Hello,

We make radio-controlled toys and want to add a small quadcopter that looks like a twin-fin fighter jet. It's for children who fly in living rooms and in calm gardens. They should be able to stand it on the floor, switch it on with one finger from above and let it hold its height by itself. We plan on 200,000 a year.

The complete toy must lie in a box 280 mm long, 210 mm wide and 70 mm high inside. It may weigh up to 60 g ready to fly. Our label and test file are written for 3.7 V, about 10 W in a hover, and 0.11 hours of flight on one charge.

It will hit walls, furniture and people. If it flies into something flat, edge-on, the propellers must not touch it. It must go on flying after a fall of 1 m onto a hard floor. Children also like to see lights from underneath.

It has to work with two things we already sell. One is our 2.4 GHz handset, at up to 50 m. The other is our USB charging lead, which charges the battery outside the toy and ends in a two-pin BT2.0 socket with 1.0 mm pins at 2.0 mm pitch. Neither is part of this job.

EN 71-1 and IEC 62115 apply. The battery may be reached only with a tool, and no small part may come loose when a parent takes it out.

We run moulding, assembly and packing lines of our own. Our regular suppliers cover turned parts, pressings, die casting, blow moulding, thermoforming, foam, rubber, die cutting, springs, printing, electronics and small motors. We'd like a design that goes straight onto lines of that kind.

Please send us your proposal with the reasoning behind it.

Kind regards,
Product manager, flying toys

---

Positions are in millimetres from the floor under the middle of the rotor pattern. The nose points to -y.

**What a hover and a fall ask for**

I design for 50 g, which leaves 10 g under the limit. Each rotor then lifts 12.5 g in a hover.

For the fall I assume that foam feet stop the toy in about 8 mm. The mean deceleration is 1000 / 8 = 125 g, with a peak of twice that. A motor with its holder then loads its arm with 4.2 N on average and 8.4 N at the peak. The battery loads its door with 12 N and 24 N.

**1. A plus pattern, stretched along the body**

The rotors stand at y = ±50 and x = ±42.5: one behind the nose, one in the tail and one in each wing.

- An X pattern with the same 65.6 mm between neighbours loses. Its front pair needs an outline 117 mm wide before any rim, just where a jet narrows. At 22 mm fore and aft of the middle, only 19 mm stays clear between the ducts, and the battery bay is 26 mm wide.
- The plus leaves a clear middle 33.4 mm wide and 48.4 mm long.
- With all four at 42.5 mm, that length would shrink to 33.4 mm. The battery tub and its hinge take 49.4 mm.

Front and rear turn clockwise and the wing pair anticlockwise, so one pair against the other gives yaw.

**2. 45 mm propellers in 51.6 mm ducts**

- A 35 mm propeller needs 45 / 35 = 1.29 times the ideal power, about 13 W.
- A 55 mm propeller with the same tip gap leaves 4 mm of foam between ducts. The 45 mm size leaves 14 mm.

The tip gap is 3.3 mm, so the foam can shift or dent a little before a blade touches it.

**3. Direct drive by 7 x 16 mm coreless motors**

| | Needed or reached | Motor gives |
|---|---|---|
| Hover | 0.57 mN m at 22,400 rpm, 0.93 A | 0.6 mN m continuous |
| Full throttle, 3.7 V at the motor | 0.85 mN m at 27,500 rpm, 1.4 A | short bursts only |
| Stalled | – | 2 mN m |

- The winding has 1.2 ohm and gives 0.68 mN m per ampere. Full throttle needs 1.96 V of back-EMF and 1.68 V in the winding, together 3.64 V. The circuit's 0.2 ohm takes another 0.28 V from the cell.
- Full thrust is 50 x (27,500 / 22,400)² = 75 g. At 3.3 V I estimate 64 g, still to be tested.
- A hover leaves only 5% of the continuous torque, by calculation. The winding's heat over a full flight has still to be measured; if it is too high, a larger motor is needed.
- The motor's two sintered bushes carry the propeller. There is no gearing.

**4. One 350 mAh lithium cell**

It holds 3.7 x 0.35 = 1.3 Wh. At 10 W in the motors and about 1 W in circuit and electronics, 0.11 h uses 1.2 Wh, or 93%. A 250 mAh cell would last only 0.08 h.

**5. A foam jet over a plastic skeleton**

The body is expanded polypropylene (EPP) beads, moulded by steam. About 162 cm³ at 60 g/l weighs 9.7 g. A polypropylene (PP) shell loses: two 0.8 mm skins over 132 cm² of plan weigh 19 g before duct walls, nose and fins.

Foam can't hold a motor upright by itself, so a PP cross frame under it carries the motors, battery and electronics. The foam is clamped between the frame's deck and a top cover, and each squeezes it by 0.3 mm. Three foam legs make the toy stand level.

**6. Arms that carry load and wires**

Each arm is a channel 4 mm wide and 5 mm high, open below, with a 1.8 mm slot for two motor leads. The front arm is the worst. From the end of its haunch to the motor is 24.2 mm, and the section modulus is about 10 mm³. So 8.4 x 24.2 / 10 = 20 MPa, against a yield of about 30 MPa. That's a simple estimate, to be tested.

The arms run right across the deck and are one moulding with it, so there is no joint at the root.

**7. Motors go in from below**

Six crush ribs, 6.8 mm across, grip the 7.0 mm can in its cap. A clipped cup under it keeps the motor from being knocked out and leads its wires up to the arm.

**8. Battery below, electronics above**

Side by side, the cell and the board are 40 mm wide, and the clear middle is 33.4 mm. So the cell lies under the deck in a bay 8.4 mm high. The 20 x 30 mm board stands above it on two screws and two pegs. The pegs aren't opposite each other, so it fits one way only.

The tray-shaped battery door turns on a steel pin. An M2 screw with a thin neck closes it into a brass insert and stays in the door when undone.

**How the pieces are made**

- Airframe: steam-chest moulding, parted at the widest line (z = 32) and drawn along the ducts. Ducts and deep recesses are drafted.
- Frame, cover, cups, door and two hands of propeller: injection moulded PP, with walls mostly near 1 mm. Side slides are needed only for the hinge holes and the cup's windows.
- Board: four layers, with parts on both sides.
- Barometer pad: die cut from open-cell foam.
- Bought: motors in two directions of rotation, cell, connectors, switch, LEDs, screws, insert and hinge pin.

**Wires and radio**

- Motor leads are AWG 28. They run under the arms and rise past the board's edge to plugs pressed in from above.
- A stalled motor on a full cell draws 4.2 / 1.4 = 3.0 A, counting 0.2 ohm in the circuit. The plugs are rated at 3 A, which leaves nothing for a winding under 1.2 ohm, so they too need the motor cut-off described below.
- Battery leads are AWG 22, gripped between two jaws on the deck. They are long enough to join the connector outside the open bay.
- The aerial is a quarter-wave wire above the board.

**Assembly from the frame outward**

1. Set the insert hot and press in the LEDs.
2. Push the motors up into their caps, lay in the leads and clip on the cups.
3. Pass the battery socket down through the deck's hatch, screw down the board and press in its plugs.
4. Lower the foam over the posts, add the cover and drive four screws.
5. Press on the propellers by hand of rotation.
6. Connect and insert the cell, fit the door and its pin, and close the screw.

For a new motor, four screws free the cover. The foam then lifts off over the propellers.

**Check against the brief**

| Target | Verdict |
|---|---|
| Box 280 x 210 x 70 mm | Met: 253 x 183 x 64 mm |
| Up to 60 g | Open until the grilles and cut-off are designed: 50 g by estimate without them, to be weighed on first samples |
| 3.7 V, about 10 W | To be worked out with the grilles: without them, 4 x 0.93 A x 2.7 V = 10 W in the motors; circuit and electronics add about 1 W |
| 0.11 h of flight | To be tested: by calculation, without grilles, the motors leave 15% of the charge for circuit and electronics, but the cell's voltage sags under load |
| Propellers clear of flat objects, edge-on | Met: the foam's edge is at least 13 mm outside every propeller disc |
| 1 m fall | To be tested, in other attitudes too; before that, the door, its pin and its screw must be calculated for the battery's 24 N |
| Holds its height | To be tested; a barometer is on the board |
| Handset at 50 m | To be tested; we need its radio protocol from you first |
| Charging lead | The connector matches: BT2.0 plug on the cell, for 1.0 mm pins at 2.0 mm pitch. Please tell us the lead's polarity, current and end voltage, to be checked against the cell |
| Stands on the floor, one-finger switch, lights below | Met: three legs, button in the cover, two downward LEDs |
| Battery by tool only | Met: the door is closed by a screw |
| Nothing comes loose | To be tested: the screw is captive, but the hinge pin is held only by its knurl; if it shifts, the frame's two outer lugs must be closed over its ends |
| EN 71-1, IEC 62115 | Missed until the grilles and the motor cut-off are in; then to be tested |
| 200,000 a year | To be proved with the tools; the number of cavities is open |

**Trade-offs, and what must still change**

- The ducts have no grilles, so a finger can reach in from above or below. At the outer side of the wing ducts the blades run about 1 mm above the foam. Each rotor needs a grille above and below that keeps a child's fingers out, also at that outer side. The motors' continuous torque allows 50 x 0.6 / 0.57 = 52.6 g, so the weight and lost thrust of all eight may together take only 2.6 g of lift; if they take more, motors and cell must be chosen anew within the 60 g.
- The foam legs hold the motor cups 11.5 mm off the floor, which makes the toy 64 mm high. On legs 4 mm shorter the cups would be at 7.5 mm, slightly less than the 8 mm stopping distance, and a full 1 m fall could end on them. The 11.5 mm covers the 8 mm and the front arm's bend of 8.4 x 24.2³ / (3 x 1,300 MPa x 27 mm⁴) = 1.1 mm, with 2.4 mm to spare.
- The tub reaches 1.8 mm under the rear duct and disturbs a little of its air.
- The button switches the electronics' regulator, not the motors' supply. Pulling the battery plug is the only hard disconnection.
- Protection against a jammed rotor depends on current sensing in firmware, to be proved on first samples. The motors' supply needs a cut-off that opens with the button, on a jam that the firmware finds, and by a watchdog circuit when the firmware halts. A fixed trip current wouldn't do: jammed at half throttle, a motor draws 0.5 x 4.2 / 1.4 = 1.5 A, hardly more than the 1.4 A of full throttle in flight. The cut-off's switch, the voltage it loses at 4 x 1.4 = 5.6 A and the watchdog's delay have still to be worked out.

The model that follows has no grilles or cut-off yet, and both hold up its release. With the grilles, weight, hover power and flight time must be worked out again; the cut-off must be tried with a rotor held and the firmware halted.

design.py (build123d, millimetres) builds the pieces and their assembly, and ends with product, the parts list, where each made piece names the folder of its shop programs. Its other words: bodies: what moves as one, the first standing still; joins: how the copies of a body hold; joints: a tree, each at 0 in the pose drawn; after: joints that move first; holds_by: the pair that keeps a setting, or hand, or load; lifted: off the floor for this move; stops: copies that meet at the end of a range; followers: pushed along until they touch; cables: drawn only; order: each copy with the way it comes from, and how far; show: about six seconds of the product at work; comes_out: pulls right out; limbs: a latch, tab or flap that bends as part of its piece; yearly: how many are made in a year; spec: the ratings, loads, sizes and flows of such a product; lead: screwed in along its way; drives: what moves each axis; balances: it walks, flies, swims or balances. Part 1 of 2:

FILE: design.py
"""Jet-shaped toy quadcopter: a bead-foam airframe over a moulded cross frame with four coreless motors."""
import functools
import math

from build123d import *


# ---- Rotors. The nose points to -y; the origin lies on the floor under the middle of the pattern.
ROTOR_X, ROTOR_Y = 42.5, 50
ROTORS = [(ROTOR_Y, -90), (ROTOR_X, 0), (ROTOR_Y, 90), (ROTOR_X, 180)]  # reach and bearing: front, port, rear, starboard
BLADE_ANGLES = [-34, 98, 49, 91]
DUCT_D, DUCT_DRAFT = 51.6, 1.5

# ---- Airframe
WAIST = 32  # height of the widest line, where the foam mould parts
FOAM_DRAFT, EDGE_DRAFT, EDGE_R = 1.5, 4, 1.6
FOAM_GRIP = 0.3  # the foam is squeezed this far by the cover's flange and by the frame's deck
PLANFORM = [(0, -107.5, 5), (31.3, -77.5, 4), (45, -42.5, 3), (91.5, -9, 5), (91.5, 21.5, 4), (81, 32, 4), (39, 46, 2.3),
            (39, 50.5, 2.3), (59, 65.5, 3), (59, 90, 2.5), (15, 84, 4), (8, 87.5, 4)]  # x, y, corner radius
CROWN_X = [0, 13, 20, 28, 44, 62, 96]
CROWN = {-114: [5.4, 5.0, 4.4, 3.8, 3.0, 2.8, 2.6],  # y: height of the skin over the waist at each CROWN_X
         -78: [7.6, 7.0, 5.9, 4.5, 3.4, 3.0, 2.7],
         -42: [9.6, 8.8, 7.6, 5.7, 4.2, 3.6, 2.9],
         -6: [10.3, 9.9, 8.7, 6.5, 4.6, 3.8, 3.0],
         30: [9.9, 9.4, 8.2, 6.2, 4.6, 3.8, 3.0],
         66: [7.0, 6.6, 5.8, 5.0, 4.3, 3.7, 3.0],
         102: [4.4, 4.4, 4.2, 3.8, 3.6, 3.4, 3.0]}
BELLY_BASE, BELLY_SHARE = 1.7, 0.6  # the underside lies this deep, plus this share of the crown
HALF_OVAL = [(-1, 0), (-0.98, 0.62), (-0.42, 1.29), (0.42, 1.29), (0.98, 0.62), (1, 0)]  # poles of a unit section, drafted at the waist
NOSE = [(-156.5, 1.0, 0.9, 0.9), (-155.6, 2.6, 2.3, 2.2), (-153.5, 4.2, 3.8, 3.6), (-150, 5.6, 5.1, 4.7), (-145, 6.9, 6.5, 5.6), (-138, 8.3, 8.2, 6.4),
        (-128, 9.6, 10.3, 7.1), (-116, 10.8, 12.1, 7.6), (-104, 11.5, 13.1, 7.8), (-93, 11.4, 13.4, 7.8), (-82, 10.4, 13.2, 7.8),
        (-70, 8.6, 12.6, 7.6)]  # y, half width, height over and depth under the waist
CANOPY_Y, CANOPY_L, CANOPY_W, CANOPY_RISE = -112, 54, 17, 0.6
ZIGZAG, ZIGZAG_W = [(0, -143.4), (2.4, -141.2), (5, -143.6), (7, -141.8), (10, -143.6)], 2
NACELLE = [(64, 12.6, 9.2, 8.4), (75, 11.0, 9.4, 8.8), (85, 8.6, 8.7, 8.1), (92, 6.8, 6.8, 6.8)]  # as NOSE
NACELLE_X = [14, 12.8, 11.3, 11]  # the middle of each of its sections
NOZZLE_D, NOZZLE_END, NOZZLE_R, NOZZLE_SEAM_Y = 10, 96.5, 1.2, 89.5
SPINE = [(7.3, 43.5), (7.9, 42.8), (9.3, 42.8), (9.9, 42.1)]  # stepped ridge: half width, height
SPINE_L = 60
PAD_H, PAD_DRAFT = 4, 8  # the flat of the belly that lies on the deck
FIN_X = 32.3
PLINTH = [(WAIST + 1, FIN_X, 53, 10.7, 49), (43, FIN_X, 53, 10.1, 47.6)]  # height, x, y, width, length
FIN = [(41, 29.8, 76, 8.8), (64, 44, 62, 6.2)]  # root and tip: height, leading edge, trailing edge, thickness
FIN_R, FIN_MARK_D, FIN_MARK_Y = 1.2, 3.4, 48.5
MAIN_LEG = [(WAIST - 1, 35.3, 34.8, 15.4, 13), (3, 35.2, 35.5, 12.8, 10), (0, 34.8, 35.5, 9.5, 7)]  # as PLINTH
NOSE_LEG = [(WAIST - 4, 0, -91, 10, 14), (3, 0, -91, 8, 10), (0, 0, -91, 6, 8)]
LEG_R = 2.5
LINE_W, LINE_DEPTH, TRIM_W, VENT_D = 1.5, 0.6, 1, 1
PANEL_LINES = [[(63, -14), (63.2, -25), (29.2, -50.2), (28.6, -42.2), (42.7, -28.4), (50.5, -34.4)],
               [(64, -9.7), (76, -16.5), (83.8, -10.7), (84, -2), (66, -0.6)],
               [(84, -2), (87, 3), (87, 18.8), (77.7, 28.8), (43.6, 40), (43.6, 30.8), (54.8, 27.5), (77.3, 20), (87, 9.8)],
               [(54.8, 27.5), (54.8, 36.3)], [(77.3, 20), (77.7, 28.8)], [(54.8, 32.2), (77.5, 24.9)],
               [(11.4, -69), (14.4, -81.8), (13.5, -82.8), (14.4, -87.6), (15.8, -88.4), (22.8, -81.8), (22.6, -79.6), (17.7, -77.6),
                (17.2, -74.8), (23.2, -70.4), (21.6, -61)],
               [(39, 80.5), (51, 82.2), (51, 72), (39, 65), (39, 80.5)]]
TRIM_LINES = [[(24, 82.5), (56.2, 86.9), (56.2, 66.9), (36, 51.8)]]
POCKETS = [(WAIST - 2, [(73, -9), (86.5, -5), (86.5, 19.5), (78, 27.5), (52, 35.5), (52, 31), (66, 21.5), (73, 8)]),  # roof, outline
           (WAIST - 2, [(30, 58), (39, 58), (54, 68.5), (54, 84), (30, 80.5)]),
           (WAIST - 0.5, [(18.5, -24.5), (21, -22.5), (31, -29), (41, -31.5), (31.5, -41), (25, -31.5)])]  # they lighten the foam from below
STEAM_VENTS = [(33, -62), (26.5, -75.5), (21, -28), (60, -23.5), (68, -19.5), (89, 8), (80, -6), (64, 23), (45, 75),
               (30.5, -54), (15, -91), (72, -21), (82, 6.5), (73, 13), (47, 64), (53.5, 69.5)]

# ---- Top cover
COVER_W, COVER_L, COVER_WALL, EAR_R, EAR_BLEND, COVER_PLAY = 24.4, 34, 1, 3.3, 1, 0.15
POST_X, POST_Y = 10.7, 14
COVER_TOP, FLANGE_TOP = SPINE[0][1], SPINE[-1][1]
COVER_SEAT = FLANGE_TOP - COVER_WALL
COVER_BOSS_D, HEAD_SEAT, HEAD_BORE_D, SPIGOT_D, SPIGOT_H = 5.4, 40, 3.1, 3.5, 1
KEY_STEP = 1  # the front bosses are this much longer, and their posts shorter: turned round, the cover doesn't seat
BUTTON_R, BUTTON_SLOT, BUTTON_NECK = 4.8, 0.7, 6
SYMBOL_R, SYMBOL_W, SYMBOL_GAP, SYMBOL_BAR, SYMBOL_RISE = 3.7, 0.9, 3.2, 4, 0.25
BUTTON_ROOT = math.sqrt(BUTTON_R ** 2 - (BUTTON_NECK / 2) ** 2)
BUTTON_PIN_D, BUTTON_GAP = 2.2, 0.3  # over the switch at rest
BUTTON_LEAF_T, BUTTON_LEAF_W, BUTTON_LEAF_Y = 0.75, 12.6, (-0.8, 13)  # the cover is thinner where the tongue bends

# ---- Cross frame
DRAFT, WALL, LEAD_IN, INSIDE_R = 0.6, 1, 0.3, 0.3
SHUT_OFF = 3  # draft where one half of a mould slides shut on the other
ARM_W, ARM_Z, ARM_TOP, CHANNEL_W = 4, 24, 29, 1.8
CAP_D, CAP_TOP, CAP_R, CAP_HOLE_D = 9.4, 32.5, 1.2, 3
SEAT_PLAY, RIB_CRUSH, RIB_W, RIB_COUNT = 0.1, 0.1, 0.5, 6  # motors and LEDs are gripped by crush ribs; on the radius
HAUNCH_L, HAUNCH_H = 6, 3  # under the arms' roots
LUG_W, LUG_OUT, LUG_TOP, LUG_LAND = 2, 5.5, 30, 0.5
TUB_W, TUB_L, TUB_Y, TUB_R, TUB_Z = 28, 46, 3, 1.5, 13.6
SEAM_Z, DECK_Z = 18.6, ARM_Z - WALL  # the tub's upper half belongs to the frame, its lower half is the door
BAY_W, BAY_L = TUB_W - 2 * WALL, TUB_L - 2 * WALL
TUB_FRONT, TUB_BACK = TUB_Y - TUB_L / 2, TUB_Y + TUB_L / 2
DIVIDER_T, DIVIDERS, SLOT_W = 0.9, [(TUB_FRONT + WALL / 2, -13), (1.4, 20.2)], 4.3  # the connector's slot beside the cell
SLOT_X = (BAY_W - SLOT_W) / 2
STOP_D, STOP_GAP, STOP_PLAY = 1.4, 2.4, 0.3  # ribs at the slot's ends, between which the leads pass
JAW_GAP, JAW_H, JAW_END, HATCH, HATCH_AT = 1.3, 4, -11.1, (6.8, 4), (9.4, -4.2)  # grip of the battery leads, and their socket's way in
ROOF_BACK, PLUG_WAY = 1.3, 4.8  # where a motor's leads rise, the arm is open so that their plug passes
DECK_WINDOWS = [(-5.7, -13.5, 4.6, 8), (5, -15, 3.6, 5), (5.4, 16, 4, 14), (-5.4, 13.5, 4, 9)]  # x, y, width, length
POST_D = 3.6
STAND_D, PEG_STAND_D, PEG_D, PEG_H = 3.4, 2.6, 1.2, 1.6
BOARD_SCREWS = [(7.6, 5.2), (-7.6, -5.2)]
BOARD_PEGS = [(-7.6, 5.2), (4.4, -6)]  # not opposite each other: the board goes on one way only
LAMP_X, LAMP_Y, LAMP_LUG_D, LAMP_LUG_H = 17, 21.5, 5, 2
LAMP_ROOM_D, LAMP_ROOM_TOP, LAMP_WAY_END = 4.6, 31, (8, 16.5)
WELL_W, WELL_L, UNDER_WELL = 21, 32.6, (22.4, 38)  # the board's well in the foam, and the room under it; both leave walls of 5

# ---- Motor cup
CUP_Z, CUP_FLOOR, CUP_DRAFT, CUP_BORE, CUP_R, SEAT_D = 11.5, 0.9, 1.2, 7.4, 0.8, 5.4
WINDOW_W, WINDOW_H, WINDOW_Z, WINDOW_TURNS = 2.8, 6.4, 18.2, (-90, 0, 90)
CHUTE_OUT, CHUTE_WALL = 6.7, 0.9  # the way of the leads up to the arm
LOOP_W, LOOP_IN, LOOP_T, LOOP_FOOT, LOOP_BAR, LOOP_PLAY = 4.8, 5.05, 1.1, 22.3, 1.4, 0.2
LOOP_EYE = 3.1  # its width at the cup's rim

# ---- 716 coreless motor, and its propeller
MOTOR_D, MOTOR_L, SHAFT_D, SHAFT_OUT, BUSH_D, BUSH_H = 7, 16, 0.8, 8, 2.4, 0.8
CAN_WALL, END_CAP_H, MAGNET_D, MAGNET_Z, COIL_D, COIL_WALL, COIL_TOP = 0.3, 1.6, 4.6, 4.6, 6, 0.45, 14.8
COMMUTATOR_D, SPIDER_Z, SHAFT_PLAY, BUSH_L = 1.4, 3.6, 0.03, 1.6
MOTOR_Z = CAP_TOP - WALL - MOTOR_L
PROP_D, HUB_D, HUB_H, HUB_TOP_D, HUB_DIMPLE_D, HUB_DIMPLE_H = 45, 3.8, 7, 3.1, 1.7, 0.3
HUB_BORE, HUB_GRIP, HUB_DEPTH = 0.9, 0.7, 6  # three flats in the blind bore grip the 0.8 shaft, whose end is the stop
HUB_Z = MOTOR_Z + MOTOR_L + SHAFT_OUT - HUB_DEPTH
BLADE_Z, BLADE_CAMBER, BLADE_SPREAD = 3.5, 0.5, 5
BLADE = [(1, 1.1, 30, 1.1), (4, 1.9, 29, 1), (8, 3.0, 25, 0.9), (13, 3.7, 19, 0.85), (17, 3.6, 15.5, 0.85), (20, 2.9, 14, 0.85),
         (21.7, 1.9, 13, 0.8), (PROP_D / 2, 0.6, 12.5, 0.8)]  # radius, half width, pitch angle, greatest thickness
AEROFOIL = [(-1, 0.35), (-0.75, 0.75), (-0.4, 0.95), (0.2, 1), (0.75, 0.85), (0.95, 0.45)]  # trailing edge to nose: shares of half width and thickness

# ---- Battery door, cell and screws
DOOR_T, DOOR_PLAY, DOOR_OPEN = 1, 0.2, 145
PIN_D, PIN_L, PIN_PLAY, KNUCKLE_R, KNUCKLE_W, EYE_LUG_W = 1.2, 24, 0.05, 1.6, 6.8, 5
KNURL_D, KNURL_L, KNURL_TEETH = 1.4, 3.5, 12  # the pin's last end bites in one of the frame's lugs
HINGE_Y = TUB_FRONT - DOOR_PLAY - KNUCKLE_R
EYE_LUG_X = (BAY_W - EYE_LUG_W) / 2  # lugs and knuckles make one barrel along the tub's front
KNUCKLE_X = BAY_W / 2 - EYE_LUG_W - DOOR_PLAY - KNUCKLE_W / 2
LOCK_X, LOCK_Y, LOCK_D, INSERT_D, INSERT_L = -4.5, TUB_BACK - 3, 5.6, 3, 3
TOWER_D, TOWER_BORE, TOWER_WEB, CAPTIVE_HOLE = 4.4, 2.4, 1.2, 1.6
CAPTIVE = dict(d=2, pitch=0.4, length=8, thread=3.2, neck=1.4, head_d=4, head_h=1.6)  # M2, with the pan head of ISO 7045
VENT_SLOT, VENT_PITCH, VENT_COUNT, VENT_Y = (26, 2), 4, 4, -0.5
CELL_W, CELL_L, CELL_T, TAPE_L, TAPE_T, CELL_R = 20, 37.6, 7.5, 5, 4, 1.5  # size 752035, with its protection board
CELL_X, CELL_Y, CELL_Z = -(SLOT_W + DIVIDER_T) / 2, TUB_FRONT + WALL + 0.4 + CELL_L / 2, TUB_Z + DOOR_T
SCREW_D, SCREW_L, SCREW_HEAD_D, SCREW_HEAD_H = 1.4, 6, 2.7, 1.16
PILOT_D, PILOT_DEPTH, CLEAR_D, PEG_HOLE_D = 1.1, 6, 1.6, 1.4

# ---- Flight board and what stands on it
BOARD_W, BOARD_L, BOARD_T, BOARD_Z, BOARD_R, BOARD_NOTCH, LEAD_NOTCH = 20, 30, 0.8, 34.5, 0.6, (1.7, 3.4), (1.5, 3)
BOARD_TOP = BOARD_Z + BOARD_T
WIRE_D, CELL_WIRE_D, WIRE_BEND, CELL_WIRE_BEND = 0.65, 1.6, 2, 4.8  # AWG 28 and AWG 22, bent at three diameters
EZMATE = dict(pitch=1.2, w=4.2, back=2, mouth=2.5, h=1.4, mated=1.55, wall=0.4, floor=0.3, key=2.2, blade=(0.8, 0.2, 0.7), grip=0.05)  # Molex 78171 and 78172
LEAD_RISE = [BOARD_L / 2 + WIRE_D, BOARD_W / 2 - WIRE_D] * 2  # from the middle, each motor's leads come up past the board's edge
LAMP_SOCKET_X = -5.4
BT2 = dict(pitch=2, w=6.2, h=3.6, half=7, pin=1, pin_l=4, key=1)  # BT2.0 battery connector; its housings' sizes are approximate
BT2_Y, BT2_Z = CELL_Y + CELL_L / 2 - BT2["half"], DECK_Z - BT2["w"] / 2  # its halves meet here, on edge in their slot
CELL_LEAD_X, CELL_LEAD_YS, CELL_LEAD_HOLE = 8.6, (-7.7, -10.2), 1.2
SWITCH_Y, SWITCH_SIZE, PLUNGER_D, PLUNGER_OUT, SWITCH_TRAVEL = -2.4, (2.5, 3, 1.2), 1.5, 0.4, 0.15  # Omron B3U-1000P
BARO_AT, BARO_SIZE, BARO_PAD, BARO_PAD_R = (5.2, -12.4), (2.5, 2, 0.95), (4.6, 4.6, 4), 0.5
ANTENNA_AT, ANTENNA_HOLE = (8.9, 9.2), 0.6
LED_D, LED_FLANGE_D, LED_FLANGE_H, LED_H, LED_LEG, LED_LEG_L, LED_PITCH = 3, 3.8, 1, 5.2, 0.5, 4, 2.5

UP, DOWN = [0, 0, 1], [0, 0, -1]
BASE = (Align.CENTER, Align.CENTER, Align.MIN)
HANG = (Align.CENTER, Align.CENTER, Align.MAX)
POSTS = [(sx * POST_X, sy * POST_Y) for sx in (1, -1) for sy in (-1, 1)]
POST_TOPS = [(x, y, HEAD_SEAT - COVER_WALL - (KEY_STEP if y < 0 else 0)) for x, y in POSTS]
CELL_LEAD_HOLES = [(CELL_LEAD_X, y) for y in CELL_LEAD_YS]
LAMPS = [(LAMP_X, LAMP_Y), (-LAMP_X, LAMP_Y)]


def level(z):
    return Plane.XY.offset(z)


def station(y):
    return Plane.XZ.offset(-y)


def rotor_place(k, z=0.0):
    """On the axis of rotor k, with x pointing away from the middle."""
    reach, bearing = ROTORS[k]
    return Rot(0, 0, bearing) * Pos(reach, 0, z)


def both_sides(half):
    """A symmetric row of points from its +x half, which begins on the centre line."""
    return [(-x, *rest) for x, *rest in half[:0:-1]] + list(half)


def strokes(lines, width):
    """Lines of one width along rows of points."""
    with BuildSketch() as sketch:
        for line in lines:
            for (x0, y0), (x1, y1) in zip(line, line[1:]):
                with Locations(((x0 + x1) / 2, (y0 + y1) / 2)):
                    SlotCenterToCenter(math.hypot(x1 - x0, y1 - y0), width, rotation=math.degrees(math.atan2(y1 - y0, x1 - x0)))
    return sketch.sketch


# ---------------------------------------------------------------- airframe
@functools.cache
def lens():
    """The swelling of wings and body, before the planform is cut from it."""
    with BuildPart() as part:
        for y, heights in CROWN.items():
            row = both_sides(list(zip(CROWN_X, heights)))
            with BuildSketch(station(y)):
                with BuildLine():
                    top, under = (Edge.make_spline([(x, base + h * share) for x, h in row], parameters=[x for x, _ in row])
                                  for base, share in ((WAIST, 1), (WAIST - BELLY_BASE, -BELLY_SHARE)))
                    add([top, under])
                    Line(top @ 0, under @ 0)
                    Line(top @ 1, under @ 1)
                make_face()
        loft()
    return part.part


def pod(rows, middles=None, shrink=0.0):
    """A streamlined body whose sections are half ovals over and under the waist."""
    with BuildPart() as part:
        for (y, half, over, under), x in zip(rows, middles or [0] * len(rows)):
            with BuildSketch(station(y)):
                with BuildLine():
                    for height in (over - shrink, shrink - under):
                        Bezier(*[(x + u * (half - shrink), WAIST + v * height) for u, v in HALF_OVAL])
                make_face()
        loft()
    return part.part


def wing():
    """Strakes, wings and tailplanes in one slab, with their panel lines."""
    corners = both_sides(PLANFORM)
    with BuildPart() as part:
        with BuildSketch(level(WAIST)) as plan:
            Polygon(*[(x, y) for x, y, _ in corners], align=None)
            for x, y, radius in corners:
                fillet(plan.vertices().sort_by_distance((x, y, 0))[0], radius)
        extrude(amount=12, taper=EDGE_DRAFT)
        mirror(about=level(WAIST))
        add(lens(), mode=Mode.INTERSECT)
        skins = part.faces().sort_by(SortBy.AREA)[-2:]
        fillet([edge for skin in skins for edge in skin.edges()], EDGE_R)
        with BuildPart(mode=Mode.SUBTRACT):
            with BuildSketch(level(WAIST)):
                add(strokes(PANEL_LINES, LINE_W))
                add(strokes(TRIM_LINES, TRIM_W))
                with Locations(*STEAM_VENTS):
                    Circle(VENT_D / 2)
                mirror(about=Plane.YZ)
            extrude(amount=12)
            add(Pos(0, 0, -LINE_DEPTH) * lens(), mode=Mode.SUBTRACT)
    return part.part


def nose():
    """The nose with its raised canopy, and the saw-tooth joint of the radome."""
    skin = pod(NOSE)
    with BuildPart() as part:
        add(skin)
        with BuildPart():
            with BuildSketch(level(WAIST + 1)):
                with Locations((0, CANOPY_Y)):
                    Ellipse(CANOPY_W / 2, CANOPY_L / 2)
            extrude(amount=20)
            add(Pos(0, 0, CANOPY_RISE) * skin, mode=Mode.INTERSECT)
        with BuildPart(mode=Mode.SUBTRACT):
            with BuildSketch(level(WAIST)):
                add(strokes([both_sides(ZIGZAG)], ZIGZAG_W))
            extrude(amount=12, both=True)
            add(pod(NOSE[1:], shrink=LINE_DEPTH), mode=Mode.SUBTRACT)
    return part.part


def tower(rows, radius=LEG_R):
    """A tapering block through rounded rectangles."""
    with BuildPart() as part:
        for z, x, y, width, length in rows:
            with BuildSketch(level(z)):
                with Locations((x, y)):
                    RectangleRounded(width, length, radius)
        loft(ruled=True)
    return part.part


def tail_side():
    """One fin on its plinth, the leg under it, and one dummy exhaust."""
    with BuildPart() as fin:
        for z, front, back, thickness in FIN:
            with BuildSketch(level(z)):
                with Locations((FIN_X, (front + back) / 2)):
                    Rectangle(thickness, back - front)
        loft(ruled=True)
        fillet(fin.edges().group_by(Axis.Z)[1] + fin.edges().group_by(Axis.Z)[2], FIN_R)
        with Locations((FIN_X, FIN_MARK_Y, FIN[1][0])):  # mark of the filling gun
            Cylinder(FIN_MARK_D / 2, LINE_DEPTH / 2, align=HANG, mode=Mode.SUBTRACT)
    with BuildPart() as plinth:
        add(tower(PLINTH, FIN_R))
        fillet(plinth.edges().group_by(Axis.Z)[-1], FIN_R / 2)
    with BuildPart() as nacelle:
        add(pod(NACELLE, NACELLE_X))
        with BuildPart(mode=Mode.SUBTRACT):
            with Locations((NACELLE_X[-1], NOZZLE_SEAM_Y, WAIST)):
                Box(2 * NOZZLE_D, TRIM_W, 2 * NOZZLE_D)
            add(pod(NACELLE, NACELLE_X, LINE_DEPTH), mode=Mode.SUBTRACT)
    with BuildPart() as nozzle:
        with BuildSketch(station(NACELLE[-2][0])):
            with Locations((NACELLE_X[-1], WAIST)):
                Circle(NOZZLE_D / 2)
        extrude(amount=NACELLE[-2][0] - NOZZLE_END)
        fillet(nozzle.edges().sort_by(Axis.Y)[-1], NOZZLE_R)
    return [plinth.part, fin.part, tower(MAIN_LEG), nacelle.part, nozzle.part]


def spine_section(drop=0.0, base=WAIST + 2):
    """The stepped ridge that runs along the back, over foam and cover alike."""
    steps = [(x - drop / 2, z - drop) for x, z in SPINE]
    half = steps + [(steps[-1][0] + 0.1, base)]
    with BuildSketch() as sketch:
        Polygon(*half[::-1], *[(-x, z) for x, z in half], align=None)
    return sketch.sketch


def cover_outline(play=0.0):
    with BuildSketch() as sketch:
        Rectangle(COVER_W + 2 * play, 2 * POST_Y)
        Rectangle(2 * POST_X, COVER_L + 2 * play)
        with Locations(*POSTS):
            Circle(EAR_R + play)
        fillet([v for v in sketch.vertices() if abs(v.Y) < POST_Y], EAR_BLEND)
    return sketch.sketch


def tub_outline(inset=0.0):
    with BuildSketch() as sketch:
        with Locations((0, TUB_Y)):
            RectangleRounded(TUB_W - 2 * inset, TUB_L - 2 * inset, TUB_R - inset)
    return sketch.sketch


def airframe_openings():
    with BuildPart() as part:
        # ducts, narrowest at the waist
        with BuildSketch(level(WAIST)):
            with Locations(*[rotor_place(k) for k in range(4)]):
                Circle(DUCT_D / 2)
        extrude(amount=16, both=True, taper=-DUCT_DRAFT)
        # from above: the board's well, the cover's bed and its bosses
        with BuildSketch(level(WAIST)):
            RectangleRounded(WELL_W, WELL_L, 1)
        extrude(amount=14, taper=-FOAM_DRAFT / 2)
        with BuildSketch(level(WAIST)):
            with Locations(*POSTS):
                Circle(POST_D / 2 + COVER_PLAY)
        extrude(amount=14, both=True, taper=-FOAM_DRAFT)
        for x, y, top in POST_TOPS:
            with BuildSketch(level(top - SPIGOT_H - COVER_PLAY)):
                with Locations((x, y)):
                    Circle(COVER_BOSS_D / 2 + COVER_PLAY)
            extrude(amount=COVER_TOP - top, taper=-FOAM_DRAFT)
        with BuildSketch(level(COVER_SEAT + FOAM_GRIP)):
            add(cover_outline(COVER_PLAY))
        extrude(amount=4)
        # from below: room under the board, slots for the arms and rooms for the lamps
        with BuildSketch(level(WAIST)):
            RectangleRounded(*UNDER_WELL, TUB_R)
        extrude(amount=-14, taper=-FOAM_DRAFT / 2)
        for turn in (0, 90):
            with BuildSketch(level(ARM_TOP)):
                Rectangle(2 * ROTOR_X, ARM_W + COVER_PLAY, rotation=turn)
            extrude(amount=-10, taper=-FOAM_DRAFT)
        with BuildSketch(level(LAMP_ROOM_TOP)):
            add(strokes([[LAMPS[0], LAMP_WAY_END]], LAMP_ROOM_D))
            mirror(about=Plane.YZ)
        extrude(amount=-12, taper=-FOAM_DRAFT)
        for roof, outline in POCKETS:
            with BuildSketch(level(roof)) as pocket:
                Polygon(*outline, align=None)
                fillet(pocket.vertices(), 1.5)
                mirror(about=Plane.YZ)
            extrude(amount=-8, dir=UP, taper=-FOAM_DRAFT)
    return part.part


@functools.cache
def make_airframe():
    with BuildPart() as part:
        with BuildSketch(Plane.XZ):
            add(spine_section())
        extrude(amount=SPINE_L / 2, both=True)
        with BuildSketch(level(ARM_Z - FOAM_GRIP)):
            RectangleRounded(TUB_W, TUB_L, TUB_R)
        extrude(amount=PAD_H, taper=-PAD_DRAFT)
        tail = tail_side()
        add([wing(), nose(), tower(NOSE_LEG), *tail, *[solid.mirror(Plane.YZ) for solid in tail]])
        add(airframe_openings(), mode=Mode.SUBTRACT)
    return part.part


# ---------------------------------------------------------------- top cover
def cover_hollow():
    with BuildPart() as part:
        with BuildSketch(Plane.XZ):
            add(spine_section(COVER_WALL, COVER_SEAT - 0.5))
        extrude(amount=POST_Y - COVER_BOSS_D / 2 - 0.3, both=True)
        with Locations((0, 0, COVER_TOP - COVER_WALL)):
            Box(2 * SPINE[0][0] - COVER_WALL, COVER_L - 2 * COVER_WALL, 2, align=HANG)
        with Locations((0, sum(BUTTON_LEAF_Y) / 2, COVER_TOP - BUTTON_LEAF_T)):
            Box(BUTTON_LEAF_W, BUTTON_LEAF_Y[1] - BUTTON_LEAF_Y[0], COVER_WALL, align=HANG)
    return part.part


def cover_head_bores():
    with BuildPart() as part:
        with Locations(*[(x, y, HEAD_SEAT) for x, y in POSTS]):
            Cylinder(HEAD_BORE_D / 2, 4, align=BASE)
    return part.part


def make_top_cover():
    with BuildPart() as part:
        with BuildSketch(level(COVER_SEAT)):
            add(cover_outline())
        extrude(amount=COVER_WALL)
        with BuildSketch(Plane.XZ):
            add(spine_section(base=COVER_SEAT))
        extrude(amount=COVER_L / 2, both=True)
        add(cover_hollow(), mode=Mode.SUBTRACT)
        # screw bosses, which sit over the tops of the frame's posts
        for x, y, top in POST_TOPS:
            with BuildSketch(level(COVER_SEAT)):
                with Locations((x, y)):
                    Circle(COVER_BOSS_D / 2)
            extrude(amount=top - SPIGOT_H - COVER_SEAT, taper=DRAFT)
        add(cover_head_bores(), mode=Mode.SUBTRACT)
        with Locations(*POST_TOPS):
            Cylinder(SPIGOT_D / 2, SPIGOT_H, align=HANG, mode=Mode.SUBTRACT)
            Cylinder(CLEAR_D / 2, COVER_WALL + KEY_STEP + 1, align=BASE, mode=Mode.SUBTRACT)
        # the button: a tongue with a raised power sign, and a pin down to the switch
        with BuildSketch(level(COVER_TOP)):
            radius = BUTTON_R + BUTTON_SLOT / 2
            neck = math.degrees(math.asin((BUTTON_NECK + BUTTON_SLOT) / 2 / radius))
            with BuildLine(mode=Mode.PRIVATE) as slot:
                CenterArc((0, 0), radius, 90 + neck, 360 - 2 * neck)
            SlotArc(slot.edge(), BUTTON_SLOT)
        extrude(amount=-COVER_WALL, mode=Mode.SUBTRACT)
        with BuildSketch(level(COVER_TOP)):
            Circle(SYMBOL_R)
            Circle(SYMBOL_R - SYMBOL_W, mode=Mode.SUBTRACT)
            with Locations((0, SYMBOL_R)):
                Rectangle(SYMBOL_GAP, SYMBOL_R, mode=Mode.SUBTRACT)
            with Locations((0, SYMBOL_BAR / 2)):
                SlotOverall(SYMBOL_BAR, SYMBOL_W, rotation=90)
        extrude(amount=SYMBOL_RISE)
        with BuildSketch(level(COVER_TOP - COVER_WALL)):
            with Locations((0, SWITCH_Y)):
                Circle(BUTTON_PIN_D / 2)
        extrude(amount=BOARD_TOP + SWITCH_SIZE[2] + PLUNGER_OUT + BUTTON_GAP - COVER_TOP + COVER_WALL, taper=2 * DRAFT)
    return part.part


# ---------------------------------------------------------------- cross frame
def along_arm(bearing, start, end, width):
    """A strip on the centre line of an arm, between two distances from the middle."""
    with BuildSketch() as sketch:
        with Locations(Rot(0, 0, bearing) * Pos((start + end) / 2, 0)):
            Rectangle(end - start, width)
    return sketch.sketch


def wire_channels():
    """The channels under the arms; each runs on as a slot through the tub's wall and deck, so that the leads are laid in."""
    with BuildPart() as part:
        for (reach, bearing), rise in zip(ROTORS, LEAD_RISE):
            roof = rise + ROOF_BACK
            for z, start, end in ((ARM_TOP - WALL, roof, reach - CAP_D / 2), (ARM_Z, roof - PLUG_WAY, roof + WALL)):
                with BuildSketch(level(z)):
                    add(along_arm(bearing, start, end, CHANNEL_W))
                extrude(amount=SEAM_Z - WALL - z, taper=-DRAFT)
    return part.part


def ribbed_seat(diameter, depth, run_in):
    """A seat for a round part, from its mouth up. Its wall clears the part; sharp ribs rise over run_in and grip it all along."""
    wide, tight, lean = diameter / 2 + SEAT_PLAY, diameter / 2 - RIB_CRUSH, depth / 2 * math.tan(math.radians(DRAFT))
    with BuildPart() as part:
        Cone(wide + lean, wide - lean, depth, align=BASE)
        with BuildPart(mode=Mode.PRIVATE) as rib:
            for z, crest in ((0, tight + 1.2 * lean), (depth, tight - 1.2 * lean)):
                with BuildSketch(level(z)):
                    Polygon((crest, 0), (crest + 2 * (wide - tight), -RIB_W), (crest + 2 * (wide - tight), RIB_W), align=None)
            loft(ruled=True)
        with PolarLocations(0, RIB_COUNT):
            add(rib.part, mode=Mode.SUBTRACT)
        Cone(wide + LEAD_IN / 2, tight - RIB_CRUSH, run_in, align=BASE)
    return part.part


def motor_bores():
    with BuildPart() as part:
        with Locations(*[rotor_place(k, ARM_Z) for k in range(4)]):
            add(ribbed_seat(MOTOR_D, CAP_TOP - WALL - ARM_Z, 2))
    return part.part


def haunch(wall):
    """The deepening of an arm where it meets the tub's wall."""
    with BuildPart() as part:
        with BuildSketch(level(ARM_Z)):
            with Locations((wall, 0)):
                Rectangle(2 * HAUNCH_L, ARM_W)
        extrude(amount=-HAUNCH_H, taper=DRAFT)
        split(bisect_by=Plane((wall + HAUNCH_L - 0.2, 0, ARM_Z), z_dir=(-HAUNCH_H, 0, HAUNCH_L)))
    return part.part


def lock_boss(diameter):
    """The outline of a boss on the door screw's axis, which joins the tub's back wall."""
    with BuildSketch() as sketch:
        with Locations((LOCK_X, LOCK_Y)):
            Circle(diameter / 2)
            Rectangle(diameter, TUB_BACK - WALL / 2 - LOCK_Y, align=(Align.CENTER, Align.MIN))
        add(tub_outline(WALL / 2), mode=Mode.INTERSECT)
    return sketch.sketch


def hinge_lugs(x, width, root):
    """Two lugs on the tub's front wall, round about the hinge pin, that run up or down to the height root."""
    with BuildPart() as part:
        with BuildSketch(Plane.YZ.offset(x)):
            with Locations((HINGE_Y, SEAM_Z)):
                Circle(KNUCKLE_R)
            Polygon((HINGE_Y - KNUCKLE_R, SEAM_Z), (TUB_FRONT + WALL / 2, SEAM_Z), (TUB_FRONT + WALL / 2, root), (TUB_FRONT - WALL, root), align=None)
        extrude(amount=width, both=True)
        with BuildSketch(level(SEAM_Z)):
            with Locations((x, HINGE_Y)):
                Rectangle(width, 6 * KNUCKLE_R)
        extrude(amount=ARM_Z - SEAM_Z + WALL, both=True, taper=DRAFT, mode=Mode.INTERSECT)
        mirror(about=Plane.YZ)
    return part.part


def hinge_bore(play):
    with BuildPart() as part:
        with BuildSketch(Plane.YZ):
            with Locations((HINGE_Y, SEAM_Z)):
                Circle((PIN_D + play) / 2)
        extrude(amount=TUB_W / 2, both=True)
    return part.part


def lug_wedge():
    """The ramps lie between two flanks that lean like the steel which forms them from below."""
    with BuildPart() as part:
        with BuildSketch(level(LUG_TOP - LUG_LAND)):
            Rectangle(LUG_W, 2 * LUG_OUT)
        extrude(amount=ARM_Z - LUG_TOP, taper=-SHUT_OFF)
    return part.part


def motor_cap():
    """The cap that takes a motor from below, with a ramp on each side for the cup's loops."""
    with BuildPart() as part:
        with BuildSketch(level(ARM_Z)):
            Circle(CAP_D / 2)
        extrude(amount=CAP_TOP - ARM_Z, taper=DRAFT)
        fillet(part.edges().sort_by(Axis.Z)[-1], CAP_R)
        with BuildPart():
            half = [(CAP_D / 2 + 0.05, ARM_Z), (LUG_OUT, LUG_TOP - LUG_LAND)]
            with BuildSketch(Plane.YZ):
                Polygon(*half, *[(-y, z) for y, z in half[::-1]], align=None)
            extrude(amount=LUG_W, both=True)
            add(lug_wedge(), mode=Mode.INTERSECT)
            with Locations((0, 0, LUG_TOP)):
                Box(LUG_W, 2 * LUG_OUT, LUG_LAND, align=HANG)
        with Locations((0, 0, CAP_TOP)):
            Cylinder(CAP_HOLE_D / 2, 2 * WALL, align=HANG, mode=Mode.SUBTRACT)
    return part.part


def stud(diameter, height):
    """A drafted post with a chamfered top."""
    with BuildPart() as part:
        Cone(diameter / 2, diameter / 2 - height * math.tan(math.radians(DRAFT)), height, align=BASE)
        chamfer(part.edges().sort_by(Axis.Z)[-1], LEAD_IN * 2 / 3)
    return part.part


def pilot(x, y, z):
    """A pilot hole with its lead-in for a thread-forming screw, from a face at z."""
    with BuildPart() as part:
        with Locations(Plane((x, y, z), z_dir=DOWN)):
            Cone(PILOT_D / 2, PILOT_D / 2 - PILOT_DEPTH * math.tan(math.radians(DRAFT)), PILOT_DEPTH, align=BASE)
            Cone(PILOT_D / 2 + LEAD_IN, PILOT_D / 2 - LEAD_IN, 2 * LEAD_IN, align=BASE)
    return part.part


@functools.cache
def make_cross_frame():
    with BuildPart() as part:
        # the upper half of the tub, with the lugs of the lamps
        with BuildSketch(level(ARM_Z)):
            add(tub_outline())
        extrude(amount=SEAM_Z - ARM_Z, taper=DRAFT)
        with BuildSketch(level(ARM_Z)):
            with Locations((0, LAMP_Y)):
                SlotCenterToCenter(2 * LAMP_X, LAMP_LUG_D - 2 * LEAD_IN)
            with Locations(*LAMPS):
                Circle(LAMP_LUG_D / 2)
        extrude(amount=-LAMP_LUG_H)
        # four arms, which run right across the deck and cross in the middle
        for (reach, bearing), wall in zip(ROTORS, (-TUB_FRONT, TUB_W / 2, TUB_BACK, TUB_W / 2)):
            with BuildSketch(level(ARM_Z)):
                add(along_arm(bearing, -WALL, reach - MOTOR_D / 2 + WALL / 2, ARM_W))
            extrude(amount=ARM_TOP - ARM_Z, taper=2 * DRAFT)
            add(haunch(wall), rotation=(0, 0, bearing))
        with Locations(*[rotor_place(k) for k in range(4)]):
            add(motor_cap())
        with BuildSketch(level(ARM_Z)):
            Rectangle(CHANNEL_W, CHANNEL_W)
            for (_, bearing), rise in zip(ROTORS, LEAD_RISE):
                add(along_arm(bearing, ARM_W / 2, rise + ROOF_BACK, CHANNEL_W))
        extrude(amount=ARM_TOP - ARM_Z + 1, taper=-DRAFT, mode=Mode.SUBTRACT)
        # the bay; in it the divider between cell and connector, the connector's end stops, and the boss of the door screw
        with BuildPart(mode=Mode.SUBTRACT) as bay:
            with BuildSketch(level(DECK_Z)):
                add(tub_outline(WALL))
            extrude(amount=SEAM_Z - ARM_Z, taper=-DRAFT)
            fillet(bay.edges().group_by(Axis.Z)[-1], INSIDE_R)
        with BuildSketch(level(DECK_Z)):
            for start, end in DIVIDERS:
                with Locations((SLOT_X - (SLOT_W + DIVIDER_T) / 2, (start + end) / 2)):
                    Rectangle(DIVIDER_T, end - start)
            add(lock_boss(LOCK_D))
        extrude(amount=SEAM_Z - DECK_Z, taper=DRAFT)
        with Locations((SLOT_X, BT2_Y, DECK_Z)), GridLocations(STOP_GAP + STOP_D, 2 * (BT2["half"] + STOP_PLAY) + STOP_D, 2, 2):
            add(stud(STOP_D, DECK_Z - SEAM_Z - LEAD_IN), rotation=(180, 0, 0))
        with BuildSketch(level(SEAM_Z)):
            with Locations((LOCK_X, LOCK_Y)):
                Circle(INSERT_D / 2)
        extrude(amount=DECK_Z - SEAM_Z, taper=DRAFT, mode=Mode.SUBTRACT)
        add(hinge_lugs(EYE_LUG_X, EYE_LUG_W, ARM_Z))
        add(hinge_bore(PIN_PLAY), mode=Mode.SUBTRACT)
        add(wire_channels(), mode=Mode.SUBTRACT)
        add(motor_bores(), mode=Mode.SUBTRACT)
        # the battery socket goes down through the hatch, and its leads are pushed forward between two jaws
        hatch_edge = HATCH_AT[1] - HATCH[1] / 2
        with BuildSketch(level(ARM_Z)):
            with Locations((CELL_LEAD_X, hatch_edge)):
                RectangleRounded(JAW_GAP + 2 * WALL, hatch_edge - JAW_END + WALL, LEAD_IN, align=(Align.CENTER, Align.MAX))
        extrude(amount=JAW_H, taper=DRAFT)
        with BuildSketch(level(ARM_Z)):
            add(strokes([[(CELL_LEAD_X, JAW_END + JAW_GAP / 2), (CELL_LEAD_X, hatch_edge)]], JAW_GAP))
        extrude(amount=JAW_H, taper=-DRAFT, mode=Mode.SUBTRACT)
        with BuildSketch(level(ARM_Z)):
            add(strokes([[(CELL_LEAD_X, JAW_END + JAW_GAP / 2), (CELL_LEAD_X, hatch_edge)]], CELL_WIRE_D + DOOR_PLAY))
            for x, y, width, length in [(*HATCH_AT, *HATCH), *DECK_WINDOWS]:
                with Locations((x, y)):
                    RectangleRounded(width, length, WALL / 2)
        extrude(amount=-WALL - INSIDE_R, mode=Mode.SUBTRACT)
        # posts for the cover, stands and pegs for the board
        for x, y, top in POST_TOPS:
            with Locations((x, y, ARM_Z)):
                add(stud(POST_D, top - ARM_Z))
            add(pilot(x, y, top), mode=Mode.SUBTRACT)
        for places, diameter in ((BOARD_SCREWS, STAND_D), (BOARD_PEGS, PEG_STAND_D)):
            with Locations(*[(x, y, ARM_Z) for x, y in places]):
                add(stud(diameter, BOARD_Z - ARM_Z))
        with Locations(*[(x, y, BOARD_Z) for x, y in BOARD_PEGS]):
            add(stud(PEG_D, PEG_H))
        for x, y in BOARD_SCREWS:
            add(pilot(x, y, BOARD_Z), mode=Mode.SUBTRACT)
        with Locations(*[Plane((x, y, ARM_Z), z_dir=DOWN) for x, y in LAMPS]):
            add(ribbed_seat(LED_D, LAMP_LUG_H, 0.6), mode=Mode.SUBTRACT)
    return part.part


# ---------------------------------------------------------------- motor cup
def cup_room():
    """What the cup holds: the motor on its ledge, and its leads, which pass under it and up the chute."""
    with BuildPart() as part:
        with BuildSketch(level(ARM_Z)):
            Circle(CUP_BORE / 2)
        extrude(amount=MOTOR_Z - ARM_Z, taper=DRAFT)
        with Locations((0, 0, ARM_Z)):
            Cone(CUP_BORE / 2 - LEAD_IN, CUP_BORE / 2 + LEAD_IN, 2 * LEAD_IN, align=HANG)
        with Locations((0, 0, CUP_Z + CUP_FLOOR)):
            Cylinder(SEAT_D / 2, MOTOR_Z - CUP_Z - CUP_FLOOR, align=BASE)
        fillet(part.edges().sort_by(Axis.Z)[0], INSIDE_R)
        with BuildPart() as way:
            with BuildSketch(level(ARM_Z)):
                RectangleRounded(CHUTE_OUT - CHUTE_WALL, ARM_W - 2 * CHUTE_WALL, 2 * INSIDE_R, align=(Align.MAX, Align.CENTER))
            extrude(amount=CUP_Z + CUP_FLOOR - ARM_Z, taper=DRAFT)
            fillet(way.edges().group_by(Axis.Z)[0], INSIDE_R)
    return part.part


def loop_eyes():
    with BuildPart() as part:
        for z, taper in ((LUG_TOP + LOOP_PLAY, SHUT_OFF), (LOOP_FOOT, -DRAFT)):
            with BuildSketch(level(ARM_Z)):
                with Locations((0, CAP_D / 2 + 1), (0, -CAP_D / 2 - 1)):
                    Rectangle(LOOP_EYE, 2)
            extrude(amount=z - ARM_Z, taper=taper)
    return part.part


def cup_window(length=CAP_D / 2):
    """A window that shows the motor's can and lets it cool."""
    with BuildPart() as part:
        with BuildSketch(Plane.YZ.offset(SEAT_D / 2 - WALL / 2)):
            with Locations((0, WINDOW_Z)):
                RectangleRounded(WINDOW_W, WINDOW_H, INSIDE_R)
        extrude(amount=length, taper=-DRAFT)
    return part.part


def make_motor_cup():
    with BuildPart() as part:
        with BuildSketch(level(ARM_Z)):
            Circle(CAP_D / 2)
        extrude(amount=CUP_Z - ARM_Z, taper=CUP_DRAFT)
        fillet(part.edges().sort_by(Axis.Z)[0], CUP_R)
        with BuildPart() as chute:
            with BuildSketch(level(ARM_Z)):
                RectangleRounded(CHUTE_OUT, ARM_W, CHUTE_WALL, align=(Align.MAX, Align.CENTER))
            extrude(amount=CUP_Z - ARM_Z, taper=DRAFT)
            fillet(chute.edges().group_by(Axis.Z)[0], CUP_R / 2)
        # two loops that snap over the ramps of the cap
        with BuildPart():
            with BuildSketch(level(ARM_Z)):
                with Locations((0, LOOP_IN + LOOP_T / 2), (0, -LOOP_IN - LOOP_T / 2)):
                    Rectangle(LOOP_W, LOOP_T)
            extrude(amount=LUG_TOP + LOOP_BAR - ARM_Z, taper=DRAFT)
            with Locations((0, 0, ARM_Z)):
                Box(LOOP_W, 2 * (LOOP_IN + LOOP_T), ARM_Z - LOOP_FOOT, align=HANG)
            add(loop_eyes(), mode=Mode.SUBTRACT)
        add(cup_room(), mode=Mode.SUBTRACT)
        with Locations(*[Rot(0, 0, turn) for turn in WINDOW_TURNS]):
            add(cup_window(), mode=Mode.SUBTRACT)
    return part.part


# ---------------------------------------------------------------- propellers
def mean_line(y, pitch):
    """The height of a blade's cambered mean line, y ahead of its middle."""
    return BLADE_Z + y * math.tan(math.radians(pitch)) - BLADE_CAMBER * (y / BLADE_SPREAD) ** 2


@functools.cache
def make_propeller_b():
    """Turns anticlockwise, seen from above. Each blade is lofted through aerofoil sections with a round nose and a thin trailing edge."""
    with BuildPart() as blade:
        for radius, half, pitch, thickness in BLADE:
            with BuildSketch(Plane.YZ.offset(radius)):
                with BuildLine():
                    back, face = [Spline(*[(u * half, mean_line(u * half, pitch) + side * share * thickness / 2) for u, share in AEROFOIL])
                                  for side in (1, -1)]
                    Line(back @ 0, face @ 0)
                    nose = AEROFOIL[-1][0] * half + AEROFOIL[-1][1] * thickness / 3
                    Spline(back @ 1, (nose, mean_line(nose, pitch)), face @ 1)
                make_face()
        loft()
    with BuildPart() as part:
        Cylinder(HUB_D / 2, HUB_H, align=BASE)
        chamfer(part.edges().sort_by(Axis.Z)[-1], (HUB_D - HUB_TOP_D) / 2)
        with PolarLocations(0, 2):
            add(blade.part)
        with BuildSketch():
            Circle(HUB_BORE / 2)
            RegularPolygon(HUB_GRIP / 2, 3, major_radius=False, mode=Mode.INTERSECT)
        extrude(amount=HUB_DEPTH, mode=Mode.SUBTRACT)
        Cone(HUB_GRIP / 2 + LEAD_IN, HUB_GRIP / 4, LEAD_IN + HUB_GRIP / 4, align=BASE, mode=Mode.SUBTRACT)
        with Locations((0, 0, HUB_H)):
            Cylinder(HUB_DIMPLE_D / 2, HUB_DIMPLE_H, align=HANG, mode=Mode.SUBTRACT)
    return part.part


def make_propeller_a():
    """Turns clockwise, seen from above."""
    with BuildPart() as part:
        mirror(make_propeller_b(), about=Plane.XZ)
    return part.part


# ---------------------------------------------------------------- battery door and board
def make_battery_door():
    """A tray on two knuckles. The screw's thread forms its way once through the web of the tower; after that only its neck runs there."""
    with BuildPart() as part:
        with BuildSketch(level(SEAM_Z)):
            add(tub_outline())
        extrude(amount=TUB_Z - SEAM_Z, taper=DRAFT)
        fillet(part.edges().group_by(Axis.Z)[0], CUP_R)
        with BuildPart(mode=Mode.SUBTRACT) as room:
            with BuildSketch(level(SEAM_Z)):
                add(tub_outline(WALL - 0.1))
            extrude(amount=CELL_Z - SEAM_Z, taper=DRAFT)
            fillet(room.edges().group_by(Axis.Z)[0], INSIDE_R)
        with BuildSketch(level(CELL_Z)):
            add(lock_boss(TOWER_D))
        extrude(amount=SEAM_Z - CELL_Z, taper=DRAFT)
        with Locations((LOCK_X, LOCK_Y, TUB_Z)):
            Cylinder(CAPTIVE_HOLE / 2, TOWER_WEB, align=BASE, mode=Mode.SUBTRACT)
        with BuildSketch(level(TUB_Z + TOWER_WEB)):
            with Locations((LOCK_X, LOCK_Y)):
                Circle(TOWER_BORE / 2)
        extrude(amount=SEAM_Z - TUB_Z, taper=-DRAFT, mode=Mode.SUBTRACT)
        with BuildSketch(level(CELL_Z)):  # a rib that keeps the battery connector in its slot
            with Locations((SLOT_X, BT2_Y)):
                Rectangle(DIVIDER_T, 2 * BT2["half"])
        extrude(amount=BT2_Z - BT2["w"] / 2 - DOOR_PLAY - CELL_Z, taper=DRAFT)
        with BuildSketch(level(TUB_Z)):
            with Locations((CELL_X, VENT_Y)), GridLocations(VENT_PITCH, 0, VENT_COUNT, 1):
                SlotOverall(*VENT_SLOT, rotation=90)
        extrude(amount=DOOR_T, mode=Mode.SUBTRACT)
        add(hinge_lugs(KNUCKLE_X, KNUCKLE_W, CELL_Z))
        add(hinge_bore(DOOR_PLAY), mode=Mode.SUBTRACT)
    return part.part


# The sockets stand on top of the board, with x toward their leads: for the four motors and for the LEDs
SOCKETS = [Rot(0, 0, bearing) * Pos(rise - WIRE_BEND - EZMATE["mouth"], 0) for rise, (_, bearing) in zip(LEAD_RISE, ROTORS)]
SOCKETS.append(Pos(LAMP_SOCKET_X, 0) * SOCKETS[2])

def board_outline():
    with BuildSketch() as sketch:
        Rectangle(BOARD_W, BOARD_L - 2 * BOARD_NOTCH[1])
        Rectangle(BOARD_W - 2 * BOARD_NOTCH[0], BOARD_L)
        with GridLocations(BOARD_W - LEAD_NOTCH[0], 0, 2, 1):
            Rectangle(*LEAD_NOTCH, mode=Mode.SUBTRACT)
        fillet(sketch.vertices(), BOARD_R)
    return sketch.sketch


def make_flight_board():
    with BuildPart() as part:
        with BuildSketch():
            add(board_outline())
            with Locations(*BOARD_SCREWS):
                Circle(CLEAR_D / 2, mode=Mode.SUBTRACT)
            with Locations(*BOARD_PEGS):
                Circle(PEG_HOLE_D / 2, mode=Mode.SUBTRACT)
            with Locations(ANTENNA_AT):
                Circle(ANTENNA_HOLE / 2, mode=Mode.SUBTRACT)
            with Locations(*CELL_LEAD_HOLES):
                Circle(CELL_LEAD_HOLE / 2, mode=Mode.SUBTRACT)
        extrude(amount=BOARD_T)
    return part.part


def make_barometer_pad():
    with BuildPart() as part:
        with BuildSketch():
            RectangleRounded(*BARO_PAD[:2], BARO_PAD_R)
        extrude(amount=BARO_PAD[2])
    return part.part


# ---------------------------------------------------------------- bought parts
def turned(profile):
    with BuildPart() as part:
        with BuildSketch(Plane.XZ):
            Polygon(*profile, align=None)
        revolve(axis=Axis.Z)
    return part.part


def make_motor_stator():
    """Drawn can, end cap, and the fixed magnet with a sintered bush at each end."""
    bore, inside, top = SHAFT_D / 2 + SHAFT_PLAY, MOTOR_D / 2 - CAN_WALL, MOTOR_L + BUSH_H
    return turned([(0, 0), (MOTOR_D / 2, 0), (MOTOR_D / 2, MOTOR_L - LEAD_IN), (MOTOR_D / 2 - LEAD_IN, MOTOR_L), (BUSH_D / 2, MOTOR_L),
                   (BUSH_D / 2, top), (bore, top), (bore, top - BUSH_L), (2 * bore, top - BUSH_L), (2 * bore, MAGNET_Z + BUSH_L),
                   (bore, MAGNET_Z + BUSH_L), (bore, MAGNET_Z), (MAGNET_D / 2, MAGNET_Z), (MAGNET_D / 2, MOTOR_L - 2 * CAN_WALL),
                   (inside, MOTOR_L - 2 * CAN_WALL), (inside, END_CAP_H), (0, END_CAP_H)])


def make_motor_rotor():
    """Shaft, commutator, spider and hollow winding."""
    foot, spider, top = END_CAP_H + SHAFT_PLAY, MAGNET_Z - 2 * SHAFT_PLAY, MOTOR_L + SHAFT_OUT
    return turned([(0, foot), (COMMUTATOR_D / 2, foot), (COMMUTATOR_D / 2, SPIDER_Z), (COIL_D / 2, SPIDER_Z), (COIL_D / 2, COIL_TOP),
                   (COIL_D / 2 - COIL_WALL, COIL_TOP), (COIL_D / 2 - COIL_WALL, spider - CAN_WALL), (COMMUTATOR_D / 2, spider - CAN_WALL),
                   (COMMUTATOR_D / 2, spider), (SHAFT_D / 2, spider), (SHAFT_D / 2, top - 0.1), (SHAFT_D / 2 - 0.1, top), (0, top)])


def make_cell():
    """Pouch cell; its protection board lies under the tape at the thin end."""
    with BuildPart() as part:
        with Locations((0, -TAPE_L / 2)):
            Box(CELL_W, CELL_L - TAPE_L, CELL_T, align=BASE)
        fillet(part.edges().filter_by(Axis.Y), CELL_R)
        with Locations((0, (CELL_L - TAPE_L) / 2, CELL_T)):
            Box(CELL_W - 2 * CELL_R, TAPE_L, TAPE_T, align=HANG)
    return part.part


def plug_outline(grip=0.0, kind=EZMATE):
    """The plug fills the socket; its nose, with the leads, lies in a gap of one wall and is the key."""
    with BuildSketch() as sketch:
        with Locations(((kind["mouth"] - kind["back"]) / 2, 0)):
            Rectangle(kind["mouth"] + kind["back"] - 2 * kind["wall"], kind["w"] - 2 * kind["wall"] + grip)
        Rectangle(kind["mouth"], kind["key"], align=(Align.MIN, Align.CENTER))
    return sketch.sketch


def make_socket(kind=EZMATE):
    with BuildPart() as part:
        with Locations(((kind["mouth"] - kind["back"]) / 2, 0)):
            Box(kind["mouth"] + kind["back"], kind["w"], kind["h"], align=BASE)
        with BuildSketch(level(kind["floor"])):
            add(plug_outline())
        extrude(amount=kind["h"], mode=Mode.SUBTRACT)
        with Locations((-kind["back"] / 2, 0, kind["floor"])), GridLocations(0, kind["pitch"], 1, 2):
            Box(*kind["blade"], align=BASE)
    return part.part


def make_plug(kind=EZMATE):
    with BuildPart() as part:
        with BuildSketch(level(kind["floor"])):
            add(plug_outline(kind["grip"]))
        extrude(amount=kind["mated"] - kind["floor"])
        with Locations((-kind["back"] / 2, 0, kind["floor"])), GridLocations(0, kind["pitch"], 1, 2):
            Box(*kind["blade"], align=BASE, mode=Mode.SUBTRACT)
    return part.part


def make_battery_connector(way):
    """A half of the battery connector, on edge, from the mating face along y: the socket with its pins (-1), or the plug that takes them (1)."""
    with BuildPart() as part:
        with Locations((0, way * BT2["half"] / 2)):
            Box(BT2["h"], BT2["half"], BT2["w"])
        chamfer(part.edges().filter_by(Axis.Y).group_by(Axis.X)[-1], BT2["key"])
        with Locations(*[Plane((0, 0, pole * BT2["pitch"] / 2), z_dir=(0, 1, 0)) for pole in (1, -1)]):
            Cylinder(BT2["pin"] / 2, BT2["pin_l"], align=BASE, mode=Mode.SUBTRACT if way > 0 else Mode.ADD)
    return part.part


def make_switch_body():
    with BuildPart() as part:
        Box(*SWITCH_SIZE, align=BASE)
        with Locations((0, 0, SWITCH_SIZE[2])):
            Cylinder(PLUNGER_D / 2 + SHAFT_PLAY, 2 * PLUNGER_OUT, align=HANG, mode=Mode.SUBTRACT)
        with Locations((0, 0, SWITCH_SIZE[2] - 2 * PLUNGER_OUT)):
            Cylinder(PLUNGER_D / 2 + 0.3, 2 * SWITCH_TRAVEL + 0.1, align=BASE, mode=Mode.SUBTRACT)
    return part.part


def make_switch_plunger():
    with BuildPart() as part:
        with Locations((0, 0, SWITCH_SIZE[2] - 2 * PLUNGER_OUT + SWITCH_TRAVEL)):
            Cylinder(PLUNGER_D / 2, 3 * PLUNGER_OUT - SWITCH_TRAVEL, align=BASE)
            Cylinder(PLUNGER_D / 2 + 0.25, SWITCH_TRAVEL + 0.1, align=BASE)
    return part.part


def make_barometer():
    with BuildPart() as part:
        Box(*BARO_SIZE, align=BASE)
    return part.part


def make_lamp():
    with BuildPart() as part:
        Cylinder(LED_D / 2, LED_H, align=BASE)
        fillet(part.edges().sort_by(Axis.Z)[-1], LED_D / 2 - 0.1)
        Cylinder(LED_FLANGE_D / 2, LED_FLANGE_H, align=BASE)
        with GridLocations(LED_PITCH, 0, 2, 1):
            Box(LED_LEG, LED_LEG, LED_LEG_L, align=HANG)
    return part.part


def pan_screw(shank, d, head_d, head_h):
    """A screw with a cross-recessed pan head over the profile of its shank."""
    with BuildPart() as part:
        add(turned([*shank, (head_d / 2, 0), (head_d / 2, 0.6 * head_h), (0.35 * head_d, head_h), (0, head_h)]))
        with Locations((0, 0, head_h)), PolarLocations(0, 2, angular_range=180):
            Box(d, d / 4, d / 2, align=HANG, mode=Mode.SUBTRACT)
    return part.part


def make_screw():
    r = SCREW_D / 2
    return pan_screw([(0, -SCREW_L), (0.15, -SCREW_L), (r, 0.8 * SCREW_D - SCREW_L), (r, 0)], SCREW_D, SCREW_HEAD_D, SCREW_HEAD_H)


def make_captive_screw(kind=CAPTIVE):
    r, neck, tip = kind["d"] / 2, kind["neck"] / 2, -kind["length"]
    shank = [(0, tip), (r - LEAD_IN, tip), (r, tip + LEAD_IN), (r, tip + kind["thread"]), (neck, tip + kind["thread"]), (neck, 0)]
    return pan_screw(shank, kind["d"], kind["head_d"], kind["head_h"])


def make_insert():
    return turned([(CAPTIVE["d"] / 2, 0), (CAPTIVE["d"] / 2, -INSERT_L), (INSERT_D / 2, -INSERT_L), (INSERT_D / 2, 0)])


def make_hinge_pin():
    with BuildPart() as part:
        Cylinder(PIN_D / 2, PIN_L, align=BASE)
        chamfer(part.edges().sort_by(Axis.Z)[0], PIN_D / 10)
        with BuildSketch(level(PIN_L)):
            with PolarLocations(0, KNURL_TEETH // 4, angular_range=90):
                RegularPolygon(KNURL_D / 2, 4)
        extrude(amount=-KNURL_L)
    return part.part


def propeller_place(k):
    return Pos(rotor_place(k, HUB_Z).position) * Rot(0, 0, BLADE_ANGLES[k])
